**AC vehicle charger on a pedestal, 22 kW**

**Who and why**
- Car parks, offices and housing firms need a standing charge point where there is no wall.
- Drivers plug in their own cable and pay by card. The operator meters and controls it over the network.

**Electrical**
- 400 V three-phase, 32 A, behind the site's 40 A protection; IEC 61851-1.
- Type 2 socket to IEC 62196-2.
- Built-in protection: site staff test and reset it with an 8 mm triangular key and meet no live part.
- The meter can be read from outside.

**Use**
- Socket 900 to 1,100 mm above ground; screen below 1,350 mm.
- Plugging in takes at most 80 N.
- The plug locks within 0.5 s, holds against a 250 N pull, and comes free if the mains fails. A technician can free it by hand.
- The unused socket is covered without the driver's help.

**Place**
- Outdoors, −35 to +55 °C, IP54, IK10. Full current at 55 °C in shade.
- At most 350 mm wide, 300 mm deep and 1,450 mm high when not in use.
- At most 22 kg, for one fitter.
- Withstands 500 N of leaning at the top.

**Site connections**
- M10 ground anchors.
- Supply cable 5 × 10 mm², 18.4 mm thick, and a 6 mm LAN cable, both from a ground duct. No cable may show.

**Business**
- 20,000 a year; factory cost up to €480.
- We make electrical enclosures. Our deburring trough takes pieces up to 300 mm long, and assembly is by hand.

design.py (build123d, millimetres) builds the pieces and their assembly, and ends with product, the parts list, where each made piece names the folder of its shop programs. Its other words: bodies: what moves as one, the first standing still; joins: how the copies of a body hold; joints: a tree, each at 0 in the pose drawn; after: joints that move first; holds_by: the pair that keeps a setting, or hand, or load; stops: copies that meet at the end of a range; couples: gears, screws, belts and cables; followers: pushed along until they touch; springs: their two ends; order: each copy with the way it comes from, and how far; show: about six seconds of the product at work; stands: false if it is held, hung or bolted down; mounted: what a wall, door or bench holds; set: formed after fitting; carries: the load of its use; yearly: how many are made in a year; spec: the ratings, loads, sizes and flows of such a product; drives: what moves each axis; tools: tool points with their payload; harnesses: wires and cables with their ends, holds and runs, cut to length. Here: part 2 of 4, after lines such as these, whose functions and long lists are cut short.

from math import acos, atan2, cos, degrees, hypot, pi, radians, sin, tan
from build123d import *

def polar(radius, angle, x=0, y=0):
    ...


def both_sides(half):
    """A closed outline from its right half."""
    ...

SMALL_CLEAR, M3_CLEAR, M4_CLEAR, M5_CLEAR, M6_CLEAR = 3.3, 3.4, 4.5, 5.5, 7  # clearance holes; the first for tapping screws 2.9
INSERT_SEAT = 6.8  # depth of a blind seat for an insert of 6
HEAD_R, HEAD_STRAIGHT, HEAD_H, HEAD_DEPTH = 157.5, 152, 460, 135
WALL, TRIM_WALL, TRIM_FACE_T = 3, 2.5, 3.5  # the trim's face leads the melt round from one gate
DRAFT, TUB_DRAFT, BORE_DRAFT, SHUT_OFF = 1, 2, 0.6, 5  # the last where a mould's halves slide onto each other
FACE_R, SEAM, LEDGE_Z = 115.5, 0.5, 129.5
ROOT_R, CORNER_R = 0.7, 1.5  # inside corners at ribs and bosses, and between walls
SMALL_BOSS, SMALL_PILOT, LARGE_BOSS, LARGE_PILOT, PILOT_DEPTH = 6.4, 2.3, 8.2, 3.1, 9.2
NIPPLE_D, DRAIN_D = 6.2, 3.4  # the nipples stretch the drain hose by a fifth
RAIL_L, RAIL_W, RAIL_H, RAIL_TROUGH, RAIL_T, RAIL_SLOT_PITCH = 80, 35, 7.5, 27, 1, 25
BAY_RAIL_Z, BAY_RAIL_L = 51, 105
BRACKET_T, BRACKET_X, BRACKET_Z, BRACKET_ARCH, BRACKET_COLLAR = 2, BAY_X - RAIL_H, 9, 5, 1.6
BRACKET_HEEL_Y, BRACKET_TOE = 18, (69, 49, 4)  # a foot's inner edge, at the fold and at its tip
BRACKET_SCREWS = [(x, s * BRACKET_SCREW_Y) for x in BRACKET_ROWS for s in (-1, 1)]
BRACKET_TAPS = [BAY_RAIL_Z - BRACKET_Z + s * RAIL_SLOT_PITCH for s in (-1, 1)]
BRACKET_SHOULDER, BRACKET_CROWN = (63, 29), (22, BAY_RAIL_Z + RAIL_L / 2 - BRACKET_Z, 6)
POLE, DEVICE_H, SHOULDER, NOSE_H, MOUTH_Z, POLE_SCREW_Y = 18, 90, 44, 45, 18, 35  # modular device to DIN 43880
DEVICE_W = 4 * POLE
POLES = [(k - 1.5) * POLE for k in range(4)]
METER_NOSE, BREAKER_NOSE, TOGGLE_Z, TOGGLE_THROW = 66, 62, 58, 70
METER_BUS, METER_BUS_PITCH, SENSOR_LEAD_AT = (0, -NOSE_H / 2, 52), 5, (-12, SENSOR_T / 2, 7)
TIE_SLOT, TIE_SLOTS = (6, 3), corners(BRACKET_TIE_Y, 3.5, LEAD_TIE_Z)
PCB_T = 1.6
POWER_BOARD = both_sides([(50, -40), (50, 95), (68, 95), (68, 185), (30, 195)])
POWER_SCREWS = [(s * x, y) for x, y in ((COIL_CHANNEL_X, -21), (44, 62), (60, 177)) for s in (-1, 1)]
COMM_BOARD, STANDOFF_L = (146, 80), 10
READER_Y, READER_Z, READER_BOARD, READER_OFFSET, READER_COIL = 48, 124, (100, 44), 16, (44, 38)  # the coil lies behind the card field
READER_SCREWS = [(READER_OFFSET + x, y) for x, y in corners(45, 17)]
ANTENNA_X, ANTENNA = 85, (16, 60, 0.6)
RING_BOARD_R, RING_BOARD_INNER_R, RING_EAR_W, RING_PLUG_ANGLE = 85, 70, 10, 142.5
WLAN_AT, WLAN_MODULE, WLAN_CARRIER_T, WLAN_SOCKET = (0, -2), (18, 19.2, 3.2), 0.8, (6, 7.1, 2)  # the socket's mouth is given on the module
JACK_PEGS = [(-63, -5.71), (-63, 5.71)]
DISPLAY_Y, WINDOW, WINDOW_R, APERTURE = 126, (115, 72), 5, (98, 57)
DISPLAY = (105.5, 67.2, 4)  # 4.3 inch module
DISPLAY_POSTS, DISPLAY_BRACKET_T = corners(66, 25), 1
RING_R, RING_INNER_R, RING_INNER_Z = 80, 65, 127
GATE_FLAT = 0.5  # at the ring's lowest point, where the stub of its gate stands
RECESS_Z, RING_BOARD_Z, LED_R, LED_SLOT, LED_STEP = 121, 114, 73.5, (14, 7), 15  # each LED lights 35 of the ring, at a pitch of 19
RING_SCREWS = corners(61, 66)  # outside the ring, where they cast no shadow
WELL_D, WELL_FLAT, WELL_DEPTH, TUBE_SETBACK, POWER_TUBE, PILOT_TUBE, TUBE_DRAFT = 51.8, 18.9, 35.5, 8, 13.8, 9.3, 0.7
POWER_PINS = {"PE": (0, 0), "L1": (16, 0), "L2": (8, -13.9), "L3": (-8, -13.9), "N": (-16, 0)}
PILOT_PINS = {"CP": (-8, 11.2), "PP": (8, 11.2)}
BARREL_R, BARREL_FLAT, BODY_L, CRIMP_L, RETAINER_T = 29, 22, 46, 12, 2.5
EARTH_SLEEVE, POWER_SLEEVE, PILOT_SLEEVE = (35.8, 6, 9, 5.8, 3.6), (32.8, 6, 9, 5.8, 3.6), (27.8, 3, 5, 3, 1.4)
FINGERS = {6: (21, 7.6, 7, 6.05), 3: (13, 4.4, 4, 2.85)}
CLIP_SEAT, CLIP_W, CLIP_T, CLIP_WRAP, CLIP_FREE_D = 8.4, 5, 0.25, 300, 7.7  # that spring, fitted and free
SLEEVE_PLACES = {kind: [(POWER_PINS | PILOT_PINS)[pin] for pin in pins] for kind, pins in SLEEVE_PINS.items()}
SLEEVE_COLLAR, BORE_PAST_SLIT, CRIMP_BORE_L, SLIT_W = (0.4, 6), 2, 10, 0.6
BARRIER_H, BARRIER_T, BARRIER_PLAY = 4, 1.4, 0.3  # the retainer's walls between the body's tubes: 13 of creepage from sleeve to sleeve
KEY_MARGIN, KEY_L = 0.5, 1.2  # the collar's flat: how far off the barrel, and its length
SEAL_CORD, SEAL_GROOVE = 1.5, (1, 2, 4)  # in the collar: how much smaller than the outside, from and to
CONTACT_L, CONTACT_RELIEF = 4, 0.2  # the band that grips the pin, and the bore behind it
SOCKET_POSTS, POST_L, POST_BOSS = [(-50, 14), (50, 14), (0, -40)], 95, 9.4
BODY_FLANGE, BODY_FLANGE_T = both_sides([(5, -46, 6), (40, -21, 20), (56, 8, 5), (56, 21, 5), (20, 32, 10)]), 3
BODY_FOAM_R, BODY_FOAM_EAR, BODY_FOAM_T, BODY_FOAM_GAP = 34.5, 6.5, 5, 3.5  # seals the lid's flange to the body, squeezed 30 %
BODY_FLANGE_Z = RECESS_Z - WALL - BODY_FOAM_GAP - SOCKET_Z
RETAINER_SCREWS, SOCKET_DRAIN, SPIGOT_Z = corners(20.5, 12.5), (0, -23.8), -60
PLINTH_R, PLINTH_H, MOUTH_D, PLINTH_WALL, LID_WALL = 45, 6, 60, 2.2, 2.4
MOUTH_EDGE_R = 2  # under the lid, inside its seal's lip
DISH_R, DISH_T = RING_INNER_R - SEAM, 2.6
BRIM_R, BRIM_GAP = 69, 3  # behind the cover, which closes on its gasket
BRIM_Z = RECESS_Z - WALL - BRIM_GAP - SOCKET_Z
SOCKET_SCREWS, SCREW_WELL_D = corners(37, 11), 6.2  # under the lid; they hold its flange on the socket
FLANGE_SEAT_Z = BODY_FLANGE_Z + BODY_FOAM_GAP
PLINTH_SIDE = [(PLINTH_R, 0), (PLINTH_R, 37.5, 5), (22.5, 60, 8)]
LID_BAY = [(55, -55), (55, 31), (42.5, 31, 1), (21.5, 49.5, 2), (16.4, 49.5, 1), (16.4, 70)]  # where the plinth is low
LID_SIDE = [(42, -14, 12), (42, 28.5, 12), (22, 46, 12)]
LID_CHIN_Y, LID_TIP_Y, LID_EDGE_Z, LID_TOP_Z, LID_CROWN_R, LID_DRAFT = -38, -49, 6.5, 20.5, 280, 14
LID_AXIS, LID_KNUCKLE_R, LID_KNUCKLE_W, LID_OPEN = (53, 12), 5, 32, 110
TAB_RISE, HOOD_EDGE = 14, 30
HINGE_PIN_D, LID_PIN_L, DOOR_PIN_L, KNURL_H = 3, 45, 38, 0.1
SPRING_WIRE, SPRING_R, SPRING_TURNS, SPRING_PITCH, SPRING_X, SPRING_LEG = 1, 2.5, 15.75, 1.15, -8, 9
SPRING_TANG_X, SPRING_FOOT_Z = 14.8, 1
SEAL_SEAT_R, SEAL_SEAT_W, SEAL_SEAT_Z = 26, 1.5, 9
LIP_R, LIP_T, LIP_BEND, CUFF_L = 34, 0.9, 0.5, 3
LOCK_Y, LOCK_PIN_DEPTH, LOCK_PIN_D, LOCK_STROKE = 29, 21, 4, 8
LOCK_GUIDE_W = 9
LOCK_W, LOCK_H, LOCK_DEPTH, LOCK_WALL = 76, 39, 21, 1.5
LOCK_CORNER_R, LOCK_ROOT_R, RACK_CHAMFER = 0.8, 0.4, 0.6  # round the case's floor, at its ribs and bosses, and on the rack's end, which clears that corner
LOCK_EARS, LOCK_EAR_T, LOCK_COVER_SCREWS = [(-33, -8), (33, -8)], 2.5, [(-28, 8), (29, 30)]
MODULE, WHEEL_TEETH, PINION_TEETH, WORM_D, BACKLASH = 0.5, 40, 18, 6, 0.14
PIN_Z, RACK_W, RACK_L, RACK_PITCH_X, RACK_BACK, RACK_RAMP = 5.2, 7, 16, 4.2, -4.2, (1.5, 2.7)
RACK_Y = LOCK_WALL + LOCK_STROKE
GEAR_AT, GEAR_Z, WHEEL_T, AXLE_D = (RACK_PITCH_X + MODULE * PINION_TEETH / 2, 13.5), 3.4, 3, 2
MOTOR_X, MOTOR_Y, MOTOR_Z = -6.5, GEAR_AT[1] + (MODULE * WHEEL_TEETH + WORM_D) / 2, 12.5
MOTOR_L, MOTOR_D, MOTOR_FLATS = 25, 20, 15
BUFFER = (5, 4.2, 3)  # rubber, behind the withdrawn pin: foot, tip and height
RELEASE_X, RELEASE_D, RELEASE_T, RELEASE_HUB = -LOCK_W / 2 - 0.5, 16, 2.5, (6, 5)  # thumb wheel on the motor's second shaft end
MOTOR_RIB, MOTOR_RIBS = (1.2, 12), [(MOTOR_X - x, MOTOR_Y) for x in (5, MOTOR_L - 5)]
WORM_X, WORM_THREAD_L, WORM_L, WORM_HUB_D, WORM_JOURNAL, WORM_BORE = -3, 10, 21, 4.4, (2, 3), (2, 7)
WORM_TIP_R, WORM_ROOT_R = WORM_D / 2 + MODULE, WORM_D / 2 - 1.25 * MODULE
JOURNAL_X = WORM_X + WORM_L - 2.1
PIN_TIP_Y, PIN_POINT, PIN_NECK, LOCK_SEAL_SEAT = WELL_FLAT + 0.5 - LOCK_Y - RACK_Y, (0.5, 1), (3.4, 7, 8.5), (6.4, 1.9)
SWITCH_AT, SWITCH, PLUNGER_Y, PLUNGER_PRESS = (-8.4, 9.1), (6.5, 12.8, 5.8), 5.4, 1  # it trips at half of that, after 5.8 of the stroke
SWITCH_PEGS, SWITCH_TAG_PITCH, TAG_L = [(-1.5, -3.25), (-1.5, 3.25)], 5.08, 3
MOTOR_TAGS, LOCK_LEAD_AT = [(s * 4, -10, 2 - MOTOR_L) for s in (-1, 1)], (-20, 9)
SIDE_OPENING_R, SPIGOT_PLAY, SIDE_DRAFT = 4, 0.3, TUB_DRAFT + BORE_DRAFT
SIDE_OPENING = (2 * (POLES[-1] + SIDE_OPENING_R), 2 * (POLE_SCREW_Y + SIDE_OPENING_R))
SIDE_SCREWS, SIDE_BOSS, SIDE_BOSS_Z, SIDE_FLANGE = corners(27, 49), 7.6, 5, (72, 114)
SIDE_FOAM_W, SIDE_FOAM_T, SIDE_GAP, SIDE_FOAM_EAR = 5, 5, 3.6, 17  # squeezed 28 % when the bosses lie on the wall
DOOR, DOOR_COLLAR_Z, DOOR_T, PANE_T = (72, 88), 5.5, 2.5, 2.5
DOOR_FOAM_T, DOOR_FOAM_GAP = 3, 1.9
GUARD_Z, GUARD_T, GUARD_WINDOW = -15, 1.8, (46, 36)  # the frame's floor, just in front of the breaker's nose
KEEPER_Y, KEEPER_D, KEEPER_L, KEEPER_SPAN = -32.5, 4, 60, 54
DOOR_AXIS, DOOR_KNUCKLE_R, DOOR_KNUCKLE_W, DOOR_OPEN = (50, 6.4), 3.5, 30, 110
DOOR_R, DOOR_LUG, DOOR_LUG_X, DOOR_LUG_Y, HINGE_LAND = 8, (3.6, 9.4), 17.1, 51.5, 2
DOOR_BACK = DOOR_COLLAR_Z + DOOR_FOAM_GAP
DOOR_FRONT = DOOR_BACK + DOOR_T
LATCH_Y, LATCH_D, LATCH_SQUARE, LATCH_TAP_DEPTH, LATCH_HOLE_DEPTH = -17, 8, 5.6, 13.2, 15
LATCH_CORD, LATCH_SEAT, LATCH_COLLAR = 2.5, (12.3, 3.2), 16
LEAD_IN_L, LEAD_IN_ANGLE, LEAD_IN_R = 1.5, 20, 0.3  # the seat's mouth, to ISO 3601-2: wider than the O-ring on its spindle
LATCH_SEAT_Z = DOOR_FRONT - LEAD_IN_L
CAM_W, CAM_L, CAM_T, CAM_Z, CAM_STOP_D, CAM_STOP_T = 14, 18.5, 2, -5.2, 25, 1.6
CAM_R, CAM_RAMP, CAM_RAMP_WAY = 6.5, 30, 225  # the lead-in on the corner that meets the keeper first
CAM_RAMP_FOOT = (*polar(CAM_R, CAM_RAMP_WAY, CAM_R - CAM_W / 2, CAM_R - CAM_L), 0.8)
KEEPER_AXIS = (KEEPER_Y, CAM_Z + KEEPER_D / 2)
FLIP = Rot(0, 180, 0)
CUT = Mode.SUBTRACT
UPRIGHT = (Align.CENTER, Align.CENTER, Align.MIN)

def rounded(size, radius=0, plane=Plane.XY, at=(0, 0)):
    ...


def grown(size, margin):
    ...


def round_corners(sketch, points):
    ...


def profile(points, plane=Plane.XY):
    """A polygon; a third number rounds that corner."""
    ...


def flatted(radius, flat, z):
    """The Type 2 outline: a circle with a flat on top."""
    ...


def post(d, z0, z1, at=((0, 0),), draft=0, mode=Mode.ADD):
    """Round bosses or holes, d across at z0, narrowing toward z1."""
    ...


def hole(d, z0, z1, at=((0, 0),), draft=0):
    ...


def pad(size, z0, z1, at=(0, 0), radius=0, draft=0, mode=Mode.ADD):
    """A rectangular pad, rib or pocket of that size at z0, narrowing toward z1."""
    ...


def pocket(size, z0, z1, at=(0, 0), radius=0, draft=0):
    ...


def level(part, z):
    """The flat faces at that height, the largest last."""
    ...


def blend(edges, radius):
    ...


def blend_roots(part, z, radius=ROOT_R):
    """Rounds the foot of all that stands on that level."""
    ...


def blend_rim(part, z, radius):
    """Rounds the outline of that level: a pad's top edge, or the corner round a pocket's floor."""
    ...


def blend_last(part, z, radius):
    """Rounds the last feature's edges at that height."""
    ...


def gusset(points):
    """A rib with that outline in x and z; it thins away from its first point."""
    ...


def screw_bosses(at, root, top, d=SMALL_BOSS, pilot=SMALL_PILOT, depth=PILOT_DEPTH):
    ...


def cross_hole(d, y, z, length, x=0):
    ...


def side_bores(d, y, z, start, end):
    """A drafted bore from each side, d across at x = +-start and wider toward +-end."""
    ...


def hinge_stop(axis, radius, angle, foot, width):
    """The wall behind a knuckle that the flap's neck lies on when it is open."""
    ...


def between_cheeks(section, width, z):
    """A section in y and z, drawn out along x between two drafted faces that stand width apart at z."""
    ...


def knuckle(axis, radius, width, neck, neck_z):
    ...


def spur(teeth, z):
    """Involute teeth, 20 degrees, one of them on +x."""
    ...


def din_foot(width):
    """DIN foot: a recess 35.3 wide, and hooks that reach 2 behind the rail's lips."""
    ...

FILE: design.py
def make_light_ring():
    outer, inner = HEAD_DEPTH - RECESS_Z, RING_INNER_Z - RECESS_Z
    section = [(RING_INNER_R + 0.1, 0), (RING_INNER_R, inner), (RING_R - 1.5, outer, 2), (RING_R, outer), (RING_R - 0.7, 0),
               (RING_R - 2.3, 0), (RING_R - 2.5, outer - 2.9, 1), (RING_INNER_R + 2.1, inner - 1.2, 1), (RING_INNER_R + 2, 0)]
    with BuildPart() as part:
        revolve(profile(section, Plane.XZ))
        split(bisect_by=Plane.XZ.offset(RING_R - GATE_FLAT), keep=Keep.BOTTOM)
    return part.part


def make_rail_bracket():
    """An upright web for the rail, on two folded feet that are widest at the fold; the rail's back is x = 0."""
    t, top, (toe, _, toe_r) = BRACKET_T, BRACKET_CROWN[1], BRACKET_TOE
    outer, inner = BRACKET_SHOULDER[0], BRACKET_HEEL_Y
    half = [(inner, BRACKET_ARCH, 1), (inner, 0), (outer, 0), BRACKET_SHOULDER, BRACKET_CROWN]
    with BuildPart() as part:
        extrude(profile([(-t, 0, 2 * t), (2 * t, 0), (2 * t, t), (0, t, t), (0, top), (-t, top)], Plane.XZ), outer, both=True)
        extrude(profile(both_sides(half), Plane.YZ), 2 * t, both=True, mode=Mode.INTERSECT)
        foot = extrude(profile([(2 * t, inner), BRACKET_TOE, (toe, outer, toe_r), (2 * t, outer)]), t)
        mirror(foot, Plane.XZ)
        hole(M4_CLEAR, 0, t, BRACKET_SCREWS)
        for z in BRACKET_TAPS:
            with Locations(Plane((-t, 0, z), z_dir=(-1, 0, 0))):  # drawn collar, tapped M4
                post(4 + t, 0, BRACKET_COLLAR)
                hole(4, -t, BRACKET_COLLAR)
        with BuildSketch(Plane.YZ):
            with Locations(*TIE_SLOTS):
                RectangleRounded(*TIE_SLOT, 1)
        extrude(amount=-t, mode=CUT)
    return part.part


def make_side_gasket():
    """Its four ears seal round the screws."""
    (x, tip), y = (size / 2 for size in SIDE_FLANGE), SIDE_OPENING[1] / 2 + SIDE_FOAM_W
    ear = [(x, tip, DOOR_R), (x - SIDE_FOAM_EAR, tip, DOOR_R), (x - SIDE_FOAM_EAR, y, 3)]
    with BuildPart() as part:
        extrude(profile(both_sides([(u, -v, r) for u, v, r in reversed(ear)] + ear)), SIDE_FOAM_T)
        pocket(SIDE_OPENING, 0, SIDE_FOAM_T, radius=SIDE_OPENING_R)
        hole(SIDE_BOSS + 0.9, 0, SIDE_FOAM_T, SIDE_SCREWS)
    return part.part


def side_bosses(front):
    """Bosses through a flange, shut on the outside, with the seats of their inserts."""
    post(SIDE_BOSS, 0, -SIDE_GAP, SIDE_SCREWS, DRAFT)
    post(SIDE_BOSS, front, SIDE_BOSS_Z, SIDE_SCREWS, SHUT_OFF)
    hole(4, -SIDE_GAP, INSERT_SEAT - SIDE_GAP, SIDE_SCREWS, BORE_DRAFT)


def make_meter_window():
    rim = -SIDE_GAP - WALL
    with BuildPart() as part:
        pad(SIDE_FLANGE, 0, PANE_T, radius=DOOR_R)
        pad(grown(SIDE_OPENING, -SPIGOT_PLAY), 0, rim, radius=SIDE_OPENING_R - SPIGOT_PLAY, draft=2)
        pocket(grown(SIDE_OPENING, -2), rim, 0, radius=2, draft=2)
        side_bosses(PANE_T)
        blend_roots(part, 0, 0.4)
        blend_roots(part, PANE_T)
    return part.part


def make_door_frame():
    """A closed well, whose floor shows only the breaker's toggle and test button; the breaker's nose shuts that window."""
    spigot, corner, floor = grown(SIDE_OPENING, -SPIGOT_PLAY), SIDE_OPENING_R - SPIGOT_PLAY, GUARD_Z + GUARD_T
    with BuildPart() as part:
        pad((SIDE_FLANGE[0], SIDE_FLANGE[1] + HINGE_LAND), 0, DOOR_T, (0, HINGE_LAND / 2), DOOR_R, DRAFT)
        pad(spigot, DOOR_T, DOOR_COLLAR_Z, radius=corner, draft=DRAFT)
        pad(spigot, 0, GUARD_Z, radius=corner, draft=2)
        side_bosses(DOOR_T)
        blend_roots(part, DOOR_T)
        blend_roots(part, 0, 0.4)
        blend_rim(part, DOOR_T, 0.8)
        blend_rim(part, GUARD_Z, ROOT_R + GUARD_T)
        pocket(grown(spigot, -2), DOOR_COLLAR_Z, floor, radius=corner - 2, draft=DRAFT)
        blend_rim(part, floor, ROOT_R)
        pocket(GUARD_WINDOW, floor, GUARD_Z, radius=2, draft=DRAFT)
        # The cam's lead-in runs under a pin across the well, and draws the door onto the gasket; the pin fills its two seats
        for s in (-1, 1):
            pad((2.4, KEEPER_D + 2.4), 0, floor - 0.5, (s * (KEEPER_SPAN / 2 + 1.2), KEEPER_Y), draft=-BORE_DRAFT)
        cross_hole(KEEPER_D - 0.02, *KEEPER_AXIS, DOOR[0])
        hinge_stop(DOOR_AXIS, DOOR_KNUCKLE_R, DOOR_OPEN, DOOR_T, DOOR_KNUCKLE_W + 2)
        for x in (-DOOR_LUG_X, DOOR_LUG_X):  # hinge lugs, cored from behind; they brace the stop's ends
            pad(DOOR_LUG, DOOR_T, DOOR_AXIS[1] + 3.2, (x, DOOR_LUG_Y), draft=DRAFT)
            pocket(grown(DOOR_LUG, -1.1), 0, DOOR_T + 0.8, (x, DOOR_LUG_Y), 0.5, DRAFT)
        cross_hole(HINGE_PIN_D - 0.02, *DOOR_AXIS, DOOR[0])
    return part.part


def make_breaker_door():
    edge, latch, rim, aside = DOOR_T + 0.5, [(0, LATCH_Y)], CAM_Z - CAM_T, (CAM_STOP_D - CAM_W) / 2
    with BuildPart() as stop:  # a wall round the cam, whose two ends take 1.5 N m of the key
        post(CAM_STOP_D, rim, DOOR_BACK, latch, -BORE_DRAFT)
        hole(CAM_STOP_D - 2 * CAM_STOP_T, rim, DOOR_BACK, latch, BORE_DRAFT)
        for end, draft in ((rim, 0), (DOOR_BACK, BORE_DRAFT)):
            pocket((CAM_STOP_D, CAM_STOP_D), CAM_Z, end, (aside, LATCH_Y - aside), draft=draft)
    with BuildPart() as part:
        pad(DOOR, edge, DOOR_FRONT, radius=DOOR_R, draft=2)
        fillet(part.edges().group_by(Axis.Z)[-1], 2)
        knuckle(DOOR_AXIS, DOOR_KNUCKLE_R, DOOR_KNUCKLE_W, 10, DOOR_BACK - 1.5)
        pocket(grown(DOOR, -2), edge, DOOR_BACK, radius=DOOR_R - 2, draft=2)
        post(LATCH_SEAT[0] + 3.4, DOOR_BACK, LATCH_SEAT_Z - LATCH_SEAT[1] - 1.8, latch, 2)
        post(LATCH_D + 5, DOOR_BACK, CAM_Z + 0.2, latch, 2)
        add(stop.part)
        blend(level(part, DOOR_BACK).edges(), 0.5)
        with Locations(Pos(0, LATCH_Y) * Rot(0, 0, 45)):
            add(gusset(both_sides([(CAM_STOP_D / 2 - 1, DOOR_BACK), (CAM_STOP_D / 2 - 1, CAM_Z + 0.2)])))
        hole(LATCH_D + 0.2, CAM_Z, DOOR_FRONT, latch, -0.5)
        hole(LATCH_SEAT[0], LATCH_SEAT_Z, LATCH_SEAT_Z - LATCH_SEAT[1], latch, BORE_DRAFT)  # seat of the O-ring, under the spindle's shoulder
        hole(LATCH_SEAT[0], LATCH_SEAT_Z, DOOR_FRONT, latch, -LEAD_IN_ANGLE)
        mouth = part.edges().filter_by(GeomType.CIRCLE).filter_by_position(Axis.Z, LATCH_SEAT_Z - 0.01, DOOR_FRONT + 0.01)
        blend([circle for circle in mouth if circle.is_closed], LEAD_IN_R)
        side_bores(HINGE_PIN_D + 0.1, *DOOR_AXIS, 0, DOOR_KNUCKLE_W)
    return part.part


def make_door_gasket():
    with BuildPart() as part:
        pad(grown(SIDE_OPENING, 2), 0, DOOR_FOAM_T, radius=6)
        pocket(grown(SIDE_OPENING, -4.5), 0, DOOR_FOAM_T, radius=2)
    return part.part


def make_latch_spindle():
    end = CAM_Z - CAM_T + 0.2
    with BuildPart() as part:
        post(LATCH_D, CAM_Z, LATCH_SEAT_Z, draft=-0.5)
        post(LATCH_SEAT[0] - 0.4, LATCH_SEAT_Z, DOOR_FRONT, draft=-3)  # pushes the O-ring through the door's lead-in, and shuts its seat
        blend_roots(part, LATCH_SEAT_Z, 0.4)
        post(LATCH_COLLAR, DOOR_FRONT, DOOR_FRONT + 1.5, draft=3)
        blend_roots(part, DOOR_FRONT, 0.4)
        with BuildSketch(Plane.XY.offset(DOOR_FRONT + 1.5)) as key:  # for the 8 mm triangular cabinet key
            RegularPolygon(6, 3, rotation=90)
            fillet(key.vertices(), 1)
        extrude(amount=3.5, taper=2)
        hole(2.6, DOOR_FRONT + 5, DOOR_FRONT + 2, draft=5)  # cores the key's middle
        fillet(part.edges().filter_by_position(Axis.Z, DOOR_FRONT + 1.4, DOOR_FRONT + 2.1), 0.4)
        pad((LATCH_SQUARE, LATCH_SQUARE), CAM_Z, end, radius=1, draft=DRAFT)
        hole(4, end, end + LATCH_TAP_DEPTH)  # tapped M4
        hole(3.3, end, end + LATCH_HOLE_DEPTH)
    return part.part


def make_latch_cam():
    with BuildPart() as part:
        pad((CAM_W, CAM_L + CAM_W / 2), 0, CAM_T, (0, (CAM_W / 2 - CAM_L) / 2), CAM_R)
        split(bisect_by=Plane(Pos(CAM_RAMP_FOOT) * Rot(0, 0, CAM_RAMP_WAY) * Rot(0, CAM_RAMP, 0)), keep=Keep.BOTTOM)
        pocket((LATCH_SQUARE + 0.1, LATCH_SQUARE + 0.1), 0, CAM_T, radius=1)
    return part.part


# ---------------------------------------------------------------- Socket and lid

def socket_well():
    lean = tan(radians(0.5)) * WELL_DEPTH / 2
    with BuildPart() as part:
        extrude(flatted(WELL_D / 2 + lean, WELL_FLAT + lean, 0).moved(FLIP), WELL_DEPTH, taper=0.5)
    return part.part


def guide_core():
    """The hollow between the lock pin's guide and the flange."""
    mouth = Plane((0, LOCK_Y, BODY_FLANGE_Z - BODY_FLANGE_T - 1.3), x_dir=(1, 0, 0), z_dir=(0, -1, 0))
    with BuildPart() as part:
        extrude(rounded((5, 2.2), 0.8, mouth), LOCK_Y - BARREL_FLAT + 0.5, taper=DRAFT)
    return part.part


def make_socket_body():
    flange_back, floor_back, throat = BODY_FLANGE_Z - BODY_FLANGE_T, -WELL_DEPTH - WALL, -TUBE_SETBACK - 2
    lean, lock_bosses = tan(radians(TUBE_DRAFT)), [(x, y + LOCK_Y) for x, y in LOCK_EARS]
    guide_root, guide_back = WELL_FLAT + 1, -LOCK_PIN_DEPTH - LOCK_GUIDE_W / 2
    with BuildPart() as part:
        extrude(profile(BODY_FLANGE, Plane.XY.offset(flange_back)), BODY_FLANGE_T)
        extrude(flatted(BARREL_R, BARREL_FLAT, BODY_FLANGE_Z), -BODY_FLANGE_Z, taper=0.5)
        extrude(flatted(BARREL_R - 0.5, BARREL_FLAT - 0.5, -flange_back).moved(FLIP), flange_back - floor_back, taper=TUBE_DRAFT)
        blend_roots(part, BODY_FLANGE_Z, 0.5)
        blend_roots(part, flange_back)
        # Guide of the lock pin; two webs tie it to the flange
        pad((LOCK_GUIDE_W, LOCK_Y - guide_root), flange_back, guide_back, (0, (LOCK_Y + guide_root) / 2), draft=BORE_DRAFT)
        blend(level(part, guide_back).edges().filter_by(Axis.Y), 3)
        add(guide_core(), mode=CUT)
        for x, y in SOCKET_POSTS:
            with Locations(Rot(0, 0, degrees(atan2(y, x)))):
                add(gusset([(BARREL_R - 2, flange_back), (hypot(x, y) - 5, flange_back), (BARREL_R - 2, flange_back - 18)]))
        # The well and the tubes have the standard's sizes at half their depth
        add(socket_well(), mode=CUT)
        blend_last(part, 0, 1)
        for pins, tube in ((POWER_PINS, POWER_TUBE), (PILOT_PINS, PILOT_TUBE)):
            post(tube + lean * (WELL_DEPTH - TUBE_SETBACK), -WELL_DEPTH, -TUBE_SETBACK, pins.values(), TUBE_DRAFT)
            post(tube + 0.4, floor_back, -BODY_L, pins.values(), DRAFT)
        screw_bosses(RETAINER_SCREWS, floor_back, -BODY_L, depth=7.8)
        post(NIPPLE_D, floor_back, SPIGOT_Z, [SOCKET_DRAIN], 0.5)  # drain at the well's lowest point
        blend_roots(part, floor_back, 0.5)
        fillet(level(part, -WELL_DEPTH).edges() + level(part, -TUBE_SETBACK).edges(), 0.5)
        hole(DRAIN_D, -WELL_DEPTH + 1, SPIGOT_Z, [SOCKET_DRAIN], 0.5)
        # Each sleeve's chamber ends 0.2 in front of its fingers, and has a lead-in for its O-ring
        for at, (length, pin, outside, *_) in zip(SLEEVE_PLACES.values(), (EARTH_SLEEVE, POWER_SLEEVE, PILOT_SLEEVE)):
            hole(outside + 1.3, -BODY_L, length + 0.2 - BODY_L, at, TUBE_DRAFT)
            hole(outside + 2.1, -BODY_L, 1.2 - BODY_L, at, 20)
            hole(pin + 0.6, throat, floor_back, at, -0.5)
            hole(pin + 0.6, throat, -TUBE_SETBACK, at, -14)
        # Blind bosses for the lid's flange, and bosses for the lock
        post(SMALL_BOSS, flange_back, flange_back - WALL, SOCKET_SCREWS, DRAFT)
        screw_bosses(SOCKET_SCREWS, BODY_FLANGE_Z, FLANGE_SEAT_Z, depth=8)
        post(SMALL_BOSS, BODY_FLANGE_Z, FLANGE_SEAT_Z - 1, lock_bosses, DRAFT)
        screw_bosses(lock_bosses, flange_back, PIN_Z - LOCK_PIN_DEPTH)
        hole(M5_CLEAR, BODY_FLANGE_Z, flange_back, SOCKET_POSTS)  # for M4, with room to centre the socket
        # Guide for the lock pin, with the seat of its O-ring
        with Locations(Plane((0, LOCK_Y, -LOCK_PIN_DEPTH), z_dir=(0, -1, 0))):
            Cylinder(LOCK_PIN_D / 2 + 0.15, LOCK_Y - WELL_FLAT + 0.5, align=UPRIGHT, mode=CUT)
            Cylinder(LOCK_SEAL_SEAT[0] / 2, LOCK_SEAL_SEAT[1], align=UPRIGHT, mode=CUT)
    return part.part


def sleeve_outside(length, pin, outside):
    """Radius and z, from the mouth to the collar's back; the fingers bend in their necks."""
    r, (step, collar), (finger, neck, head, _) = outside / 2, SLEEVE_COLLAR, FINGERS[pin]
    ramp, root = outside - neck, length - finger - 0.5
    return [(r - 0.2, length), (r, length - 0.2), (r, length - head), (neck / 2, length - head - ramp), (neck / 2, root), (r, root - ramp),
            (r, collar + 2 * step), (r + step, collar), (r + step, 0)]


def sleeve_bore(length, pin):
    """Radius and z: lead-in, contact band, and a relief in which the pin runs free."""
    finger, *_, bore = FINGERS[pin]
    band, relief, floor = bore / 2, (pin + CONTACT_RELIEF) / 2, length - finger - BORE_PAST_SLIT
    return [(band + 0.4, length), (band, length - 0.7), (band, length - CONTACT_L), (relief, length - CONTACT_L - 1),
            (relief, floor + 1.5), (band, floor + 1), (band, floor)]


def clip_seat(length, pin):
    """From and to along the sleeve: the groove for its spring, in the middle of the fingers' head."""
    middle = length - FINGERS[pin][2] / 2
    return middle - CLIP_W / 2 - 0.1, middle + CLIP_W / 2 + 0.1


def contact_sleeve(length, pin, outside, barrel, wire):
    """Slit into four fingers that spring onto the plug's pin, with a keyed collar for its O-ring and a crimp barrel behind."""
    (under, start, end), bore = SEAL_GROOVE, sleeve_bore(length, pin)
    crimp = [(barrel / 2, 0), (barrel / 2, -CRIMP_L), (wire / 2, -CRIMP_L), (wire / 2, CRIMP_BORE_L - CRIMP_L), (0, CRIMP_BORE_L - CRIMP_L)]
    with BuildPart() as part:
        revolve(profile([*sleeve_outside(length, pin, outside), *crimp, (0, bore[-1][1]), *reversed(bore)], Plane.XZ))
        add(bush(outside - under, 2 * outside, start, end), mode=CUT)
        if outside > CLIP_SEAT:
            add(bush(CLIP_SEAT, 2 * outside, *clip_seat(length, pin)), mode=CUT)
        pocket((outside, outside), 0, KEY_L, ((barrel + outside) / 2 + KEY_MARGIN, 0))
        for size in ((SLIT_W, 2 * outside), (2 * outside, SLIT_W)):
            pocket(size, length, length - FINGERS[pin][0])
    return part.part


def make_sleeve_spring():
    """An open band of spring strip, rolled to 7.7 inside and drawn as it sits on 8.4; its gap lies over a slit."""
    with BuildPart() as part:
        section = rounded((CLIP_T, CLIP_W), 0, Plane.XZ.rotated((0, 0, 180 - CLIP_WRAP / 2)), ((CLIP_SEAT + CLIP_T) / 2, 0))
        revolve(section, Axis.Z, CLIP_WRAP)
    return part.part


def make_earth_sleeve():
    return contact_sleeve(*EARTH_SLEEVE)


def make_power_sleeve():
    return contact_sleeve(*POWER_SLEEVE)


def make_pilot_sleeve():
    return contact_sleeve(*PILOT_SLEEVE)


def make_contact_retainer():
    """Each of the body's tubes ends in a cup of its own."""
    tubes = ((POWER_PINS.values(), POWER_TUBE), (PILOT_PINS.values(), PILOT_TUBE))
    with BuildPart() as part:
        extrude(flatted(BARREL_R, BARREL_FLAT - 1, -RETAINER_T), RETAINER_T)
        extrude(profile([at for pin, at in (POWER_PINS | PILOT_PINS).items() if pin != "PE"]), BARRIER_H)
        for at, tube in tubes:
            post(tube + 2 * (BARRIER_PLAY + BARRIER_T), 0, BARRIER_H, at, DRAFT)
        for at, tube in tubes:
            hole(tube + 2 * BARRIER_PLAY, 0, BARRIER_H, at, -2)
        for at, (*_, outside, barrel, _) in ((POWER_PINS.values(), POWER_SLEEVE), (PILOT_PINS.values(), PILOT_SLEEVE)):
            post(barrel + 4.6, -RETAINER_T, -CRIMP_L - 2, at, DRAFT)
            hole(barrel + 1.1, -CRIMP_L - 2, 0, at, 0.5)
            with BuildSketch():  # keys for the flats of the sleeves' collars
                with Locations(*at):
                    Circle(outside / 2 + SLEEVE_COLLAR[0])
                    with Locations((barrel / 2 + KEY_MARGIN + 0.05, 0)):
                        Rectangle(2, outside - 3, align=(Align.MIN, Align.CENTER), mode=Mode.INTERSECT)
            extrude(amount=KEY_L - 0.1)
        blend_roots(part, -RETAINER_T)
        hole(SMALL_CLEAR, 0, -RETAINER_T, RETAINER_SCREWS)
        hole(NIPPLE_D + 0.4, 0, -RETAINER_T, [SOCKET_DRAIN])
    return part.part


def make_socket_seal():
    """Round the barrel and the four screws, between the socket's flange and the lid's."""
    with BuildSketch() as outline:
        add(flatted(BODY_FOAM_R, BODY_FOAM_R - BARREL_R + BARREL_FLAT, 0))
        RectangleRounded(*grown([2 * v for v in SOCKET_SCREWS[-1]], BODY_FOAM_EAR), BODY_FOAM_EAR)
    with BuildPart() as part:
        extrude(outline.sketch, BODY_FOAM_T)
        extrude(flatted(BARREL_R, BARREL_FLAT, 0), BODY_FOAM_T, mode=CUT)
        hole(SMALL_BOSS + 0.1, 0, BODY_FOAM_T, SOCKET_SCREWS)
    return part.part


def make_socket_gasket():
    """Soft sponge (15 to 35 kPa) on the brim of the lid's flange. The cover, which yields a little, squeezes it about 30 %,
    and takes a hard pull on the plug through it."""
    with BuildPart() as part:
        post(2 * BRIM_R, 0, BODY_FOAM_T)
        hole(2 * DISH_R + 0.4, 0, BODY_FOAM_T)
    return part.part


def shield(side, bottom, z, inset=0):
    """The outline of the lid and of its plinth: straight sides, slanted shoulders and a round bottom."""
    points = both_sides(side)
    with BuildSketch(Plane.XY.offset(z)) as sketch:
        with BuildLine():
            Polyline(*(p[:2] for p in points))
            ThreePointArc(points[-1][:2], (0, bottom), points[0][:2])
        make_face()
        round_corners(sketch, points)
        if inset:
            offset(amount=-inset, kind=Kind.INTERSECTION)
    return sketch.sketch


def plinth(foot, wall=0):
    """The lid's plinth, with two shoulders that carry the hinge pin; with a wall, the room inside it."""
    top = LID_AXIS[1] + 4 - wall
    with BuildSketch(Plane.XY.offset(PLINTH_H - wall)) as bay:
        add(profile(both_sides(LID_BAY)))
        if wall:
            offset(amount=wall)
    with BuildPart() as part:
        extrude(shield(PLINTH_SIDE, -PLINTH_R, foot, wall), top - foot, taper=DRAFT)
        blend_rim(part, top, 2.7 - wall)
        extrude(bay.sketch, top, taper=-DRAFT, mode=CUT)
        if wall:  # the pin's bore stays shut off from the room
            pocket((2 * PLINTH_R, 20), LID_AXIS[1] - 3.2, top, (0, LID_AXIS[0] + 7), draft=-DRAFT)
    return part.part


def plinth_room():
    """The hollow behind the plinth, round the mouth's wall; the corners under its roof are rounded with half the wall"""
    back, roof = -DISH_T, PLINTH_H - PLINTH_WALL
    with BuildPart() as part:
        add(plinth(back, PLINTH_WALL))
        hole(MOUTH_D + 2 * PLINTH_WALL, roof, back, draft=DRAFT)
        walls = part.faces().filter_by(lambda face: face.bounding_box().min.Z < 0)
        blend([edge for edge in level(part, roof).edges() if edge in walls.edges()], PLINTH_WALL / 2)
    return part.part


def rooted_post(d, tip, root, at, draft):
    """Bosses under a roof, d across at their tips, with a blend at their roots."""
    with BuildPart() as boss:
        post(d, tip, root, draft=-draft)
        post(d + 2 * ROOT_R + 0.4, root, root + 0.5)
        blend_roots(boss, root)
    with Locations(*at):
        add(boss.part)


def make_lid_flange():
    back, roof, brim_back, skirt = -DISH_T, PLINTH_H - PLINTH_WALL, BRIM_Z - PLINTH_WALL, DISH_R - PLINTH_WALL
    spring_foot, well_boss = [(-SPRING_X, LID_AXIS[0] - SPRING_R)], SCREW_WELL_D + 2 * PLINTH_WALL
    dish = [(0, 0), (DISH_R, 0, 1), (DISH_R + 0.2, BRIM_Z), (BRIM_R, BRIM_Z), (BRIM_R, brim_back),
            (skirt + 0.2, brim_back), (skirt, back, 1), (0, back)]
    with BuildPart() as webs:  # tie the screws' wells to both walls, and end inside the outer one
        for at in SOCKET_SCREWS:
            pad((well_boss + 8, 4), roof, back + 0.5, at, draft=DRAFT)
        extrude(shield(PLINTH_SIDE, -PLINTH_R, back, PLINTH_WALL / 2), PLINTH_H - back, mode=Mode.INTERSECT)
    with BuildPart() as part:
        revolve(profile(dish, Plane.XZ))
        add(plinth(0))
        blend_roots(part, 0, 1)
        add(plinth_room(), mode=CUT)
        # A sleeve round the socket's barrel and the wells of the four screws stand on the socket's seal
        extrude(flatted(BARREL_R + WALL, BARREL_FLAT + WALL, DISH_T).moved(FLIP), back - FLANGE_SEAT_Z, taper=DRAFT)
        rooted_post(well_boss, FLANGE_SEAT_Z, roof, SOCKET_SCREWS, BORE_DRAFT)
        add(webs.part)
        hole(SCREW_WELL_D, FLANGE_SEAT_Z + PLINTH_WALL, PLINTH_H, SOCKET_SCREWS, -BORE_DRAFT)
        hole(SMALL_CLEAR, FLANGE_SEAT_Z, 0, SOCKET_SCREWS)
        # The mouth's floor lies flush round the socket's rim
        hole(MOUTH_D, PLINTH_H, 0, draft=DRAFT)
        blend_last(part, PLINTH_H, MOUTH_EDGE_R)
        extrude(flatted(BARREL_R + SEAM, BARREL_FLAT + SEAM, 0).moved(FLIP), -FLANGE_SEAT_Z, taper=DRAFT, mode=CUT)
        rooted_post(3.8, SPRING_FOOT_Z - 2, roof, spring_foot, DRAFT)
        hinge_stop(LID_AXIS, LID_KNUCKLE_R, LID_OPEN, 0, LID_KNUCKLE_W + 3)
        for s in (-1, 1):  # cheeks tie the stop to the shoulders, which are cored above the pin
            pad((2.2, 3.4), 0, LID_AXIS[1] + 3.8, (s * (LID_KNUCKLE_W / 2 + 1.6), LID_AXIS[0] + 6.8), draft=DRAFT)
            pocket((3, 1.6), PLINTH_H, LID_AXIS[1] + 1.8, (s * (LID_KNUCKLE_W / 2 + 4.4), LID_AXIS[0] + 3.6), 0.5, DRAFT)
        hole(SPRING_WIRE + 0.3, PLINTH_H, SPRING_FOOT_Z - 0.5, spring_foot)
        cross_hole(HINGE_PIN_D - 0.02, *LID_AXIS, LID_PIN_L)
        side_bores(HINGE_PIN_D + 3 * KNURL_H, *LID_AXIS, LID_PIN_L / 2, PLINTH_R)
    return part.part


def lid_dome(inset):
    with BuildPart() as part:
        extrude(shield(LID_SIDE, LID_CHIN_Y, LID_EDGE_Z, inset), LID_TOP_Z - LID_EDGE_Z + 1, taper=LID_DRAFT)
        with Locations((0, 0, LID_TOP_Z - LID_CROWN_R)):
            Sphere(LID_CROWN_R - inset, rotation=(0, 90, 0), mode=Mode.INTERSECT)
        fillet(part.faces().filter_by(GeomType.SPHERE).edges(), 3 - inset)
    return part.part


def lid_tab():
    """The underside of the finger tab, which turns up toward its tip."""
    plane = Plane((0, 0, LID_EDGE_Z - 4.5), x_dir=(1, 0, 0), z_dir=(0, sin(radians(TAB_RISE)), cos(radians(TAB_RISE))))
    return profile([(0, LID_TIP_Y, 8), (31, -30.5, 3), (31, -20), (-31, -20), (-31, -30.5, 3)], plane)

def make_socket_lid():
    y, z = LID_AXIS
    hood = SPRING_R + SPRING_WIRE / 2 + 0.4
    with BuildPart() as collar:  # carries the lip seal
        post(2 * SEAL_SEAT_R + SEAL_SEAT_W, SEAL_SEAT_Z, LID_TOP_Z, draft=-BORE_DRAFT)
        hole(2 * SEAL_SEAT_R - SEAL_SEAT_W, SEAL_SEAT_Z, LID_TOP_Z, draft=DRAFT)
    with BuildPart() as room:
        add(lid_dome(LID_WALL))
        add(collar.part, mode=CUT)
    with BuildSketch(Plane.YZ) as spring_room:  # under the knuckle's hood
        with Locations(LID_AXIS):
            Circle(hood)
            Polygon((-14, -7), (7, -7), polar(8, HOOD_EDGE), (0, 0), (0, hood), (-7, hood - 0.6), (-14, hood - 0.6), align=None)
    with BuildPart() as part:
        extrude(shield(LID_SIDE, LID_CHIN_Y, LID_EDGE_Z + 6, -0.3), -6, taper=DRAFT)  # root of the tab
        extrude(lid_tab(), 10, dir=(0, 0, -1), mode=Mode.INTERSECT)
        extrude(lid_tab(), WALL, dir=(0, 0, 1))
        add(lid_dome(0))
        add(room.part, mode=CUT)
        knuckle(LID_AXIS, LID_KNUCKLE_R, LID_KNUCKLE_W, SPRING_LEG + 3, LID_EDGE_Z)
        add(between_cheeks(spring_room.sketch, LID_KNUCKLE_W - 8, LID_EDGE_Z), mode=CUT)
        cross_hole(HINGE_PIN_D + 0.25, y, z, LID_KNUCKLE_W)
        cross_hole(SPRING_WIRE + 0.3, y - SPRING_LEG, z - SPRING_R, 20, -20)
    return part.part


def make_lid_seal():
    """On the lid's collar, whose end is z = 0. Its lip of 40 Shore A bends onto the plinth with 0.3 N; the lid's spring gives 0.6 N."""
    inner, outer, tip = SEAL_SEAT_R - SEAL_SEAT_W / 2, SEAL_SEAT_R + SEAL_SEAT_W / 2, PLINTH_H - SEAL_SEAT_Z - LIP_BEND
    with BuildPart() as part:
        revolve(profile([(inner, -LIP_T), (outer + LIP_T - 0.2, -LIP_T), (LIP_R - 0.35, tip), (LIP_R, tip + LIP_T), (outer + LIP_T + 0.1, 0, 0.5),
                         (outer + LIP_T, CUFF_L), (outer, CUFF_L), (outer, 0), (inner, 0)], Plane.XZ))
    return part.part


def make_lid_spring():
    """Torsion spring along z, wound up by 50 degrees when the lid is shut. One leg stands in the flange, the other hooks into the lid."""
    foot, end = (SPRING_R, SPRING_FOOT_Z - LID_AXIS[1], SPRING_X), SPRING_X + SPRING_TURNS * SPRING_PITCH
    with BuildPart() as part:
        with BuildLine() as path:
            Line(foot, (SPRING_R, 0, SPRING_X))
            coils = Helix(SPRING_PITCH, end - SPRING_X, SPRING_R, (0, 0, SPRING_X))
            FilletPolyline(coils @ 1, (SPRING_LEG, -SPRING_R, end), (SPRING_LEG, -SPRING_R, SPRING_TANG_X), radius=1.5)
        with BuildSketch(Plane(foot, z_dir=(0, 1, 0))):
            Circle(SPRING_WIRE / 2)
        sweep(path=path.line, transition=Transition.TRANSFORMED)
    return part.part


# ---------------------------------------------------------------- Plug lock

def open_slot(plane, width, height):
    """A drafted slot through a wall, with a round bottom about the plane's origin."""
    r, lean = width / 2, height * tan(radians(DRAFT))
    with BuildSketch(plane) as slot:
        with BuildLine():
            Polyline((r, 0), (r + lean, height), (-r - lean, height), (-r, 0))
            ThreePointArc((-r, 0), (0, -r), (r, 0))
        make_face()
    extrude(slot.sketch, LOCK_WALL / 2 + 0.25, both=True, mode=CUT)


def cradle(x, width, slot):
    """A bulkhead across the motor's axis, with a slot that ends round on that axis."""
    pad((LOCK_WALL, width), LOCK_WALL, MOTOR_Z + 2, (x, MOTOR_Y), draft=0.5)
    open_slot(Plane((x, MOTOR_Y, MOTOR_Z), x_dir=(0, 1, 0), z_dir=(1, 0, 0)), slot, 3)


def make_lock_case():
    size, middle = (LOCK_W, LOCK_H), (0, LOCK_H / 2)
    with BuildPart() as part:
        pad(size, LOCK_EAR_T, 0, middle, 3, DRAFT)
        blend_rim(part, 0, LOCK_CORNER_R + LOCK_WALL)
        pad(size, LOCK_EAR_T, LOCK_DEPTH, middle, 3, 0.5)
        for x, y in LOCK_EARS:
            pad((8, 9 - y), LOCK_EAR_T, 0, (x, y / 2), 1.6, DRAFT)
        pocket(grown(size, -LOCK_WALL), LOCK_DEPTH, LOCK_WALL, middle, 1.5, 0.5)
        blend_rim(part, LOCK_WALL, LOCK_CORNER_R)
        hole(SMALL_CLEAR, 0, LOCK_EAR_T, LOCK_EARS)
        screw_bosses(LOCK_COVER_SCREWS, LOCK_WALL, LOCK_DEPTH, 5.8)
        hole(3.6, 0, LOCK_DEPTH - PILOT_DEPTH - LOCK_WALL, LOCK_COVER_SCREWS, DRAFT)
        cradle(MOTOR_X + LOCK_WALL / 2, 16, 6.1)
        cradle(MOTOR_X - MOTOR_L - LOCK_WALL / 2, 14, 10.1)
        cradle(JOURNAL_X, 7, 2.2)
        for at in MOTOR_RIBS:  # bed of the motor's flat
            pad(MOTOR_RIB, LOCK_WALL, MOTOR_Z - MOTOR_FLATS / 2, at, draft=DRAFT)
        post(5, LOCK_WALL, GEAR_Z - 0.1, [GEAR_AT], DRAFT)
        blend_roots(part, LOCK_WALL, LOCK_ROOT_R)
        # The rack runs along a rib, from above the switch to the wall that carries the buffer
        x, y, start = RACK_BACK - 0.1, RACK_Y + RACK_L + BUFFER[2], RACK_Y + 6.5
        guide = [(x, start), (x, y), (3, y), (3, y + 2), (x - 1.8, y + 2), (x - 1.8, start)]
        extrude(profile(guide, Plane.XY.offset(LOCK_WALL)), RACK_W, taper=0.5)
        open_slot(Plane((0, LOCK_WALL / 2, PIN_Z), x_dir=(1, 0, 0), z_dir=(0, -1, 0)), LOCK_PIN_D + 0.3, LOCK_DEPTH - PIN_Z)
        open_slot(Plane(((LOCK_WALL - LOCK_W) / 2, MOTOR_Y, MOTOR_Z), x_dir=(0, 1, 0), z_dir=(1, 0, 0)), 3, LOCK_DEPTH - MOTOR_Z)
        hole(AXLE_D + 0.05, GEAR_Z, 1, [GEAR_AT])  # the cover shuts the axle in
        post(1.95, LOCK_WALL, LOCK_WALL + 4, [(SWITCH_AT[0] + x, SWITCH_AT[1] + y) for x, y in SWITCH_PEGS], 0.5)
    return part.part


def make_lock_cover():
    size, middle = (LOCK_W, LOCK_H), (0, LOCK_H / 2)
    with BuildPart() as part:
        pad(size, 0, LOCK_WALL, middle, 3)
        pad(grown(size, -LOCK_WALL - 0.15), 0, -0.9, middle, 1.4)
        pocket(grown(size, -LOCK_WALL - 1.2), 0, -0.9, middle, 0.5)
        for at in MOTOR_RIBS:  # hold the motor on its bed
            pad(MOTOR_RIB, 0, MOTOR_Z + MOTOR_FLATS / 2 - LOCK_DEPTH, at)
        pad((LOCK_WALL, 1.9), 0, MOTOR_Z + 1.15 - LOCK_DEPTH, (JOURNAL_X, MOTOR_Y), draft=0.5)  # closes the worm's bearing
        pad((LOCK_PIN_D + 0.6, LOCK_WALL), 0, PIN_Z + LOCK_PIN_D / 2 + 0.15 - LOCK_DEPTH, (0, LOCK_WALL / 2), draft=DRAFT)  # closes the pin's guide
        pad((LOCK_WALL, 3), 0, MOTOR_Z + 1.5 - LOCK_DEPTH, ((LOCK_WALL - LOCK_W) / 2, MOTOR_Y), draft=DRAFT)  # closes the slot of the release wheel's shaft
        pad((1.5, 5), 0, LOCK_WALL + SWITCH[2] - LOCK_DEPTH, SWITCH_AT, draft=DRAFT)  # holds the switch on its pegs
        post(4.6, 0, MOTOR_Z + WHEEL_T / 2 + 0.2 - LOCK_DEPTH, [GEAR_AT], DRAFT)
        hole(AXLE_D + 0.1, 0.3, -LOCK_DEPTH, [GEAR_AT])
        hole(SMALL_CLEAR, 0, LOCK_WALL, LOCK_COVER_SCREWS)
        hole(6, 0, LOCK_WALL, [LOCK_LEAD_AT])  # way out for the leads
    return part.part


def make_lock_worm():
    """One start, right hand, pressed on the motor's shaft; its far end runs in the case."""
    lead, flank = pi * MODULE, tan(radians(20))
    tip, root = WORM_TIP_R, WORM_ROOT_R
    middle = GEAR_AT[0] - WORM_X
    start, end = middle - WORM_THREAD_L / 2, middle + WORM_THREAD_L / 2
    gap = [(r, s * (lead / 4 + (r - WORM_D / 2) * flank)) for r, s in ((root, -1), (tip + 0.1, -1), (tip + 0.1, 1), (root, 1))]
    with BuildPart() as turn:
        with BuildLine() as path:
            Helix(lead, lead, WORM_D / 2)
        sweep(profile(gap, Plane.XZ), path.line, is_frenet=True)
    with BuildPart() as part:
        post(2 * tip, start, end)
        for k in range(-4, 5):
            with Locations((0, 0, middle + (k - 0.75) * lead)):
                add(turn.part, mode=CUT)
        post(WORM_HUB_D, 0, WORM_L - WORM_JOURNAL[1])
        post(WORM_JOURNAL[0], 0, WORM_L)
        hole(WORM_BORE[0], 0, WORM_BORE[1])
        hole(1.85, 0, WORM_BORE[1] + 0.6)
    return part.part


def make_release_wheel():
    """Frees the plug by hand, in eleven turns, if the motor or its bridge has failed; pressed on the shaft's knurl."""
    with BuildPart() as part:
        with BuildSketch() as rim:
            Circle(RELEASE_D / 2)
            with PolarLocations(RELEASE_D / 2 + 0.5, 12, 15):
                Circle(1.3, mode=CUT)
        extrude(rim.sketch, RELEASE_T)
        post(RELEASE_HUB[0], RELEASE_T, RELEASE_HUB[1], draft=DRAFT)
        blend_roots(part, RELEASE_T)
        hole(2, 0, RELEASE_HUB[1])
    return part.part


def make_lock_gear():
    """Worm wheel and rack pinion in one."""
    wheel = MOTOR_Z - WHEEL_T / 2 - GEAR_Z
    top = wheel + WHEEL_T
    with BuildPart() as part:
        extrude(spur(PINION_TEETH, 0), wheel)
        extrude(spur(WHEEL_TEETH, wheel), WHEEL_T)
        for end in (0, top):  # two drafted pins meet half way through the bore
            hole(AXLE_D + 0.12, top / 2, end, draft=-0.5)
        revolve(profile([(5.4, top), (5.7, top - 1), (7.7, top - 1), (8, top)], Plane.XZ), mode=CUT)  # thins the web
    return part.part


def lock_pin_section():
    """From the rack's lower end: the bolt reaches into the socket's wall, and a rolled neck keys it in the rack."""
    r, (neck, start, end), (drop, point) = LOCK_PIN_D / 2, PIN_NECK, PIN_POINT
    return profile([(0, PIN_TIP_Y), (r - drop, PIN_TIP_Y), (r, PIN_TIP_Y + point),
                    (r, start), (neck / 2, start), (neck / 2, end), (r, end), (r, RACK_L), (0, RACK_L)])


def make_lock_pin():
    with BuildPart() as part:
        revolve(lock_pin_section(), Axis.Y)
    return part.part


def make_lock_rack():
    pitch, flank, (rise, ramp) = pi * MODULE, tan(radians(20)), RACK_RAMP
    tip, root = RACK_PITCH_X + MODULE, RACK_PITCH_X - 1.25 * MODULE
    gap = [(x, s * (pitch / 4 + (x - RACK_PITCH_X) * flank)) for x, s in ((root, -1), (tip + 0.1, -1), (tip + 0.1, 1), (root, 1))]
    gaps = [GEAR_AT[1] - RACK_Y + k * pitch for k in range(-2, 8)]
    with BuildPart() as part:
        with BuildSketch():  # the ramp works the switch; the first gap is open to the end, so that the first tooth is a whole one
            Polygon((RACK_BACK + rise, 0.2), (root, 0.2), (root, gaps[0]), (tip, gaps[0]), (tip, RACK_L), (RACK_BACK, RACK_L), (RACK_BACK, ramp), align=None)
            with Locations(*[(0, y) for y in gaps]):
                Polygon(*gap, align=None, mode=CUT)
        extrude(amount=RACK_W / 2, both=True)
        chamfer(part.faces().sort_by(Axis.Y)[0].edges().filter_by(Axis.X), RACK_CHAMFER)
        revolve(lock_pin_section(), Axis.Y, mode=CUT)
    return part.part


# ---------------------------------------------------------------- Boards, bare

def bare_board(outline, screws, *pegs):
    with BuildPart() as part:
        extrude(outline, PCB_T)
        for d, at in ((3.2, screws), *pegs):
            hole(d, 0, PCB_T, at)
    return part.part


def make_power_board():
    return bare_board(profile([(*p, 2) for p in POWER_BOARD]), POWER_SCREWS)


def make_communication_board():
    return bare_board(rounded(COMM_BOARD, 3), DISPLAY_POSTS, (3.25, JACK_PEGS))


def make_reader_board():
    return bare_board(rounded(READER_BOARD, 3, at=(READER_OFFSET, 0)), READER_SCREWS)


def make_ring_board():
    with BuildSketch() as ring:
        Circle(RING_BOARD_R)
        for at in RING_SCREWS[:2]:
            SlotCenterPoint((0, 0), at, RING_EAR_W)
        fillet(ring.vertices().filter_by(lambda v: hypot(v.X, v.Y) < RING_BOARD_R + 1 and abs(v.Y) > 1), 2)
        Circle(RING_BOARD_INNER_R, mode=CUT)
    return bare_board(ring.sketch, RING_SCREWS)


# ---------------------------------------------------------------- Bought units

def make_display():
    with BuildPart() as part:
        pad(DISPLAY[:2], 0, DISPLAY[2], radius=0.5)
        pocket(grown(APERTURE, -0.5), DISPLAY[2], DISPLAY[2] - 0.3)
    return part.part


def make_wlan_module():
    """A shielded module on its own carrier, with a U.FL socket in the shield's notch."""
    *size, height = WLAN_MODULE
    x, y, mouth = WLAN_SOCKET
    with BuildPart() as part:
        pad(size, 0, WLAN_CARRIER_T)
        pad(grown(size, -1), WLAN_CARRIER_T, height, radius=0.5)
        pocket((6, 6), WLAN_CARRIER_T, height, (x + 0.5, y + 0.5))
        pad((2.6, 2.6), WLAN_CARRIER_T, WLAN_CARRIER_T + 0.3, (x, y))
        post(2, WLAN_CARRIER_T, mouth, [(x, y)])
    return part.part


def make_antenna():
    with BuildPart() as part:
        pad(ANTENNA[:2], 0, ANTENNA[2], radius=1.5)
    return part.part


def din_rail(length):
    """The origin lies between the two slots that take its screws."""
    half = [(RAIL_TROUGH / 2, -RAIL_H), (RAIL_TROUGH / 2, -RAIL_T), (RAIL_W / 2, -RAIL_T), (RAIL_W / 2, 0),
            (RAIL_TROUGH / 2 - RAIL_T, 0), (RAIL_TROUGH / 2 - RAIL_T, RAIL_T - RAIL_H)]
    with BuildPart() as part:
        extrude(profile(both_sides(half), Plane.YZ.offset(-RAIL_L / 2)), length)
        with BuildSketch(Plane.XY.offset(-RAIL_H)):
            with Locations(*[((k - 1) * RAIL_SLOT_PITCH, 0) for k in range(length // RAIL_SLOT_PITCH)]):
                SlotOverall(15, 5.3)
        extrude(amount=RAIL_T, mode=CUT)
    return part.part


def make_din_rail():
    return din_rail(RAIL_L)


def make_bay_rail():
    return din_rail(BAY_RAIL_L)


def modular_body(width, nose):
    half = [(DEVICE_H / 2, -5), (DEVICE_H / 2, SHOULDER - 2), (DEVICE_H / 2 - 2, SHOULDER), (NOSE_H / 2, SHOULDER), (NOSE_H / 2, nose)]
    extrude(profile(both_sides(half), Plane.YZ), width / 2, both=True)
    din_foot(width)


def modular_case(nose):
    """Four modules wide, with a cage terminal at the top and bottom of each pole."""
    modular_body(DEVICE_W, nose)
    screws, head = [(x, s * POLE_SCREW_Y) for x in POLES for s in (-1, 1)], SHOULDER - 8
    hole(7, SHOULDER, head, screws)
    with Locations(*[(x, y, head) for x, y in screws]):
        Box(5, 1, 3, mode=CUT)
    with Locations(*[(x, s * DEVICE_H / 2, MOUTH_Z) for x in POLES for s in (-1, 1)]):
        Box(7, 24, 8, mode=CUT)


def make_energy_meter():
    with BuildPart() as part:
        modular_case(METER_NOSE)
        pocket((46, 22), METER_NOSE, METER_NOSE - 0.6, (0, -3), 1)  # its register
        post(5, METER_NOSE, METER_NOSE + 1, [(x, 15) for x in (-12, 0, 12)])
        with Locations(METER_BUS), GridLocations(METER_BUS_PITCH, 0, 3, 1):  # push-in terminals of its bus
            Box(3, 16, 3, mode=CUT)
    return part.part


def make_breaker():
    with BuildPart() as part:
        modular_case(BREAKER_NOSE)
        pocket((14.4, 19), BREAKER_NOSE, TOGGLE_Z - 6.2)
        pad((9, 7), BREAKER_NOSE, BREAKER_NOSE + 2, (-17, 10), 1.5)  # test button
    return part.part


def make_breaker_toggle():
    with BuildPart() as part:
        with BuildSketch(Plane.YZ):
            Circle(6)
            SlotCenterPoint(polar(5.5, 90 - TOGGLE_THROW / 2), polar(11, 90 - TOGGLE_THROW / 2), 4)
        extrude(amount=7, both=True)
    return part.part
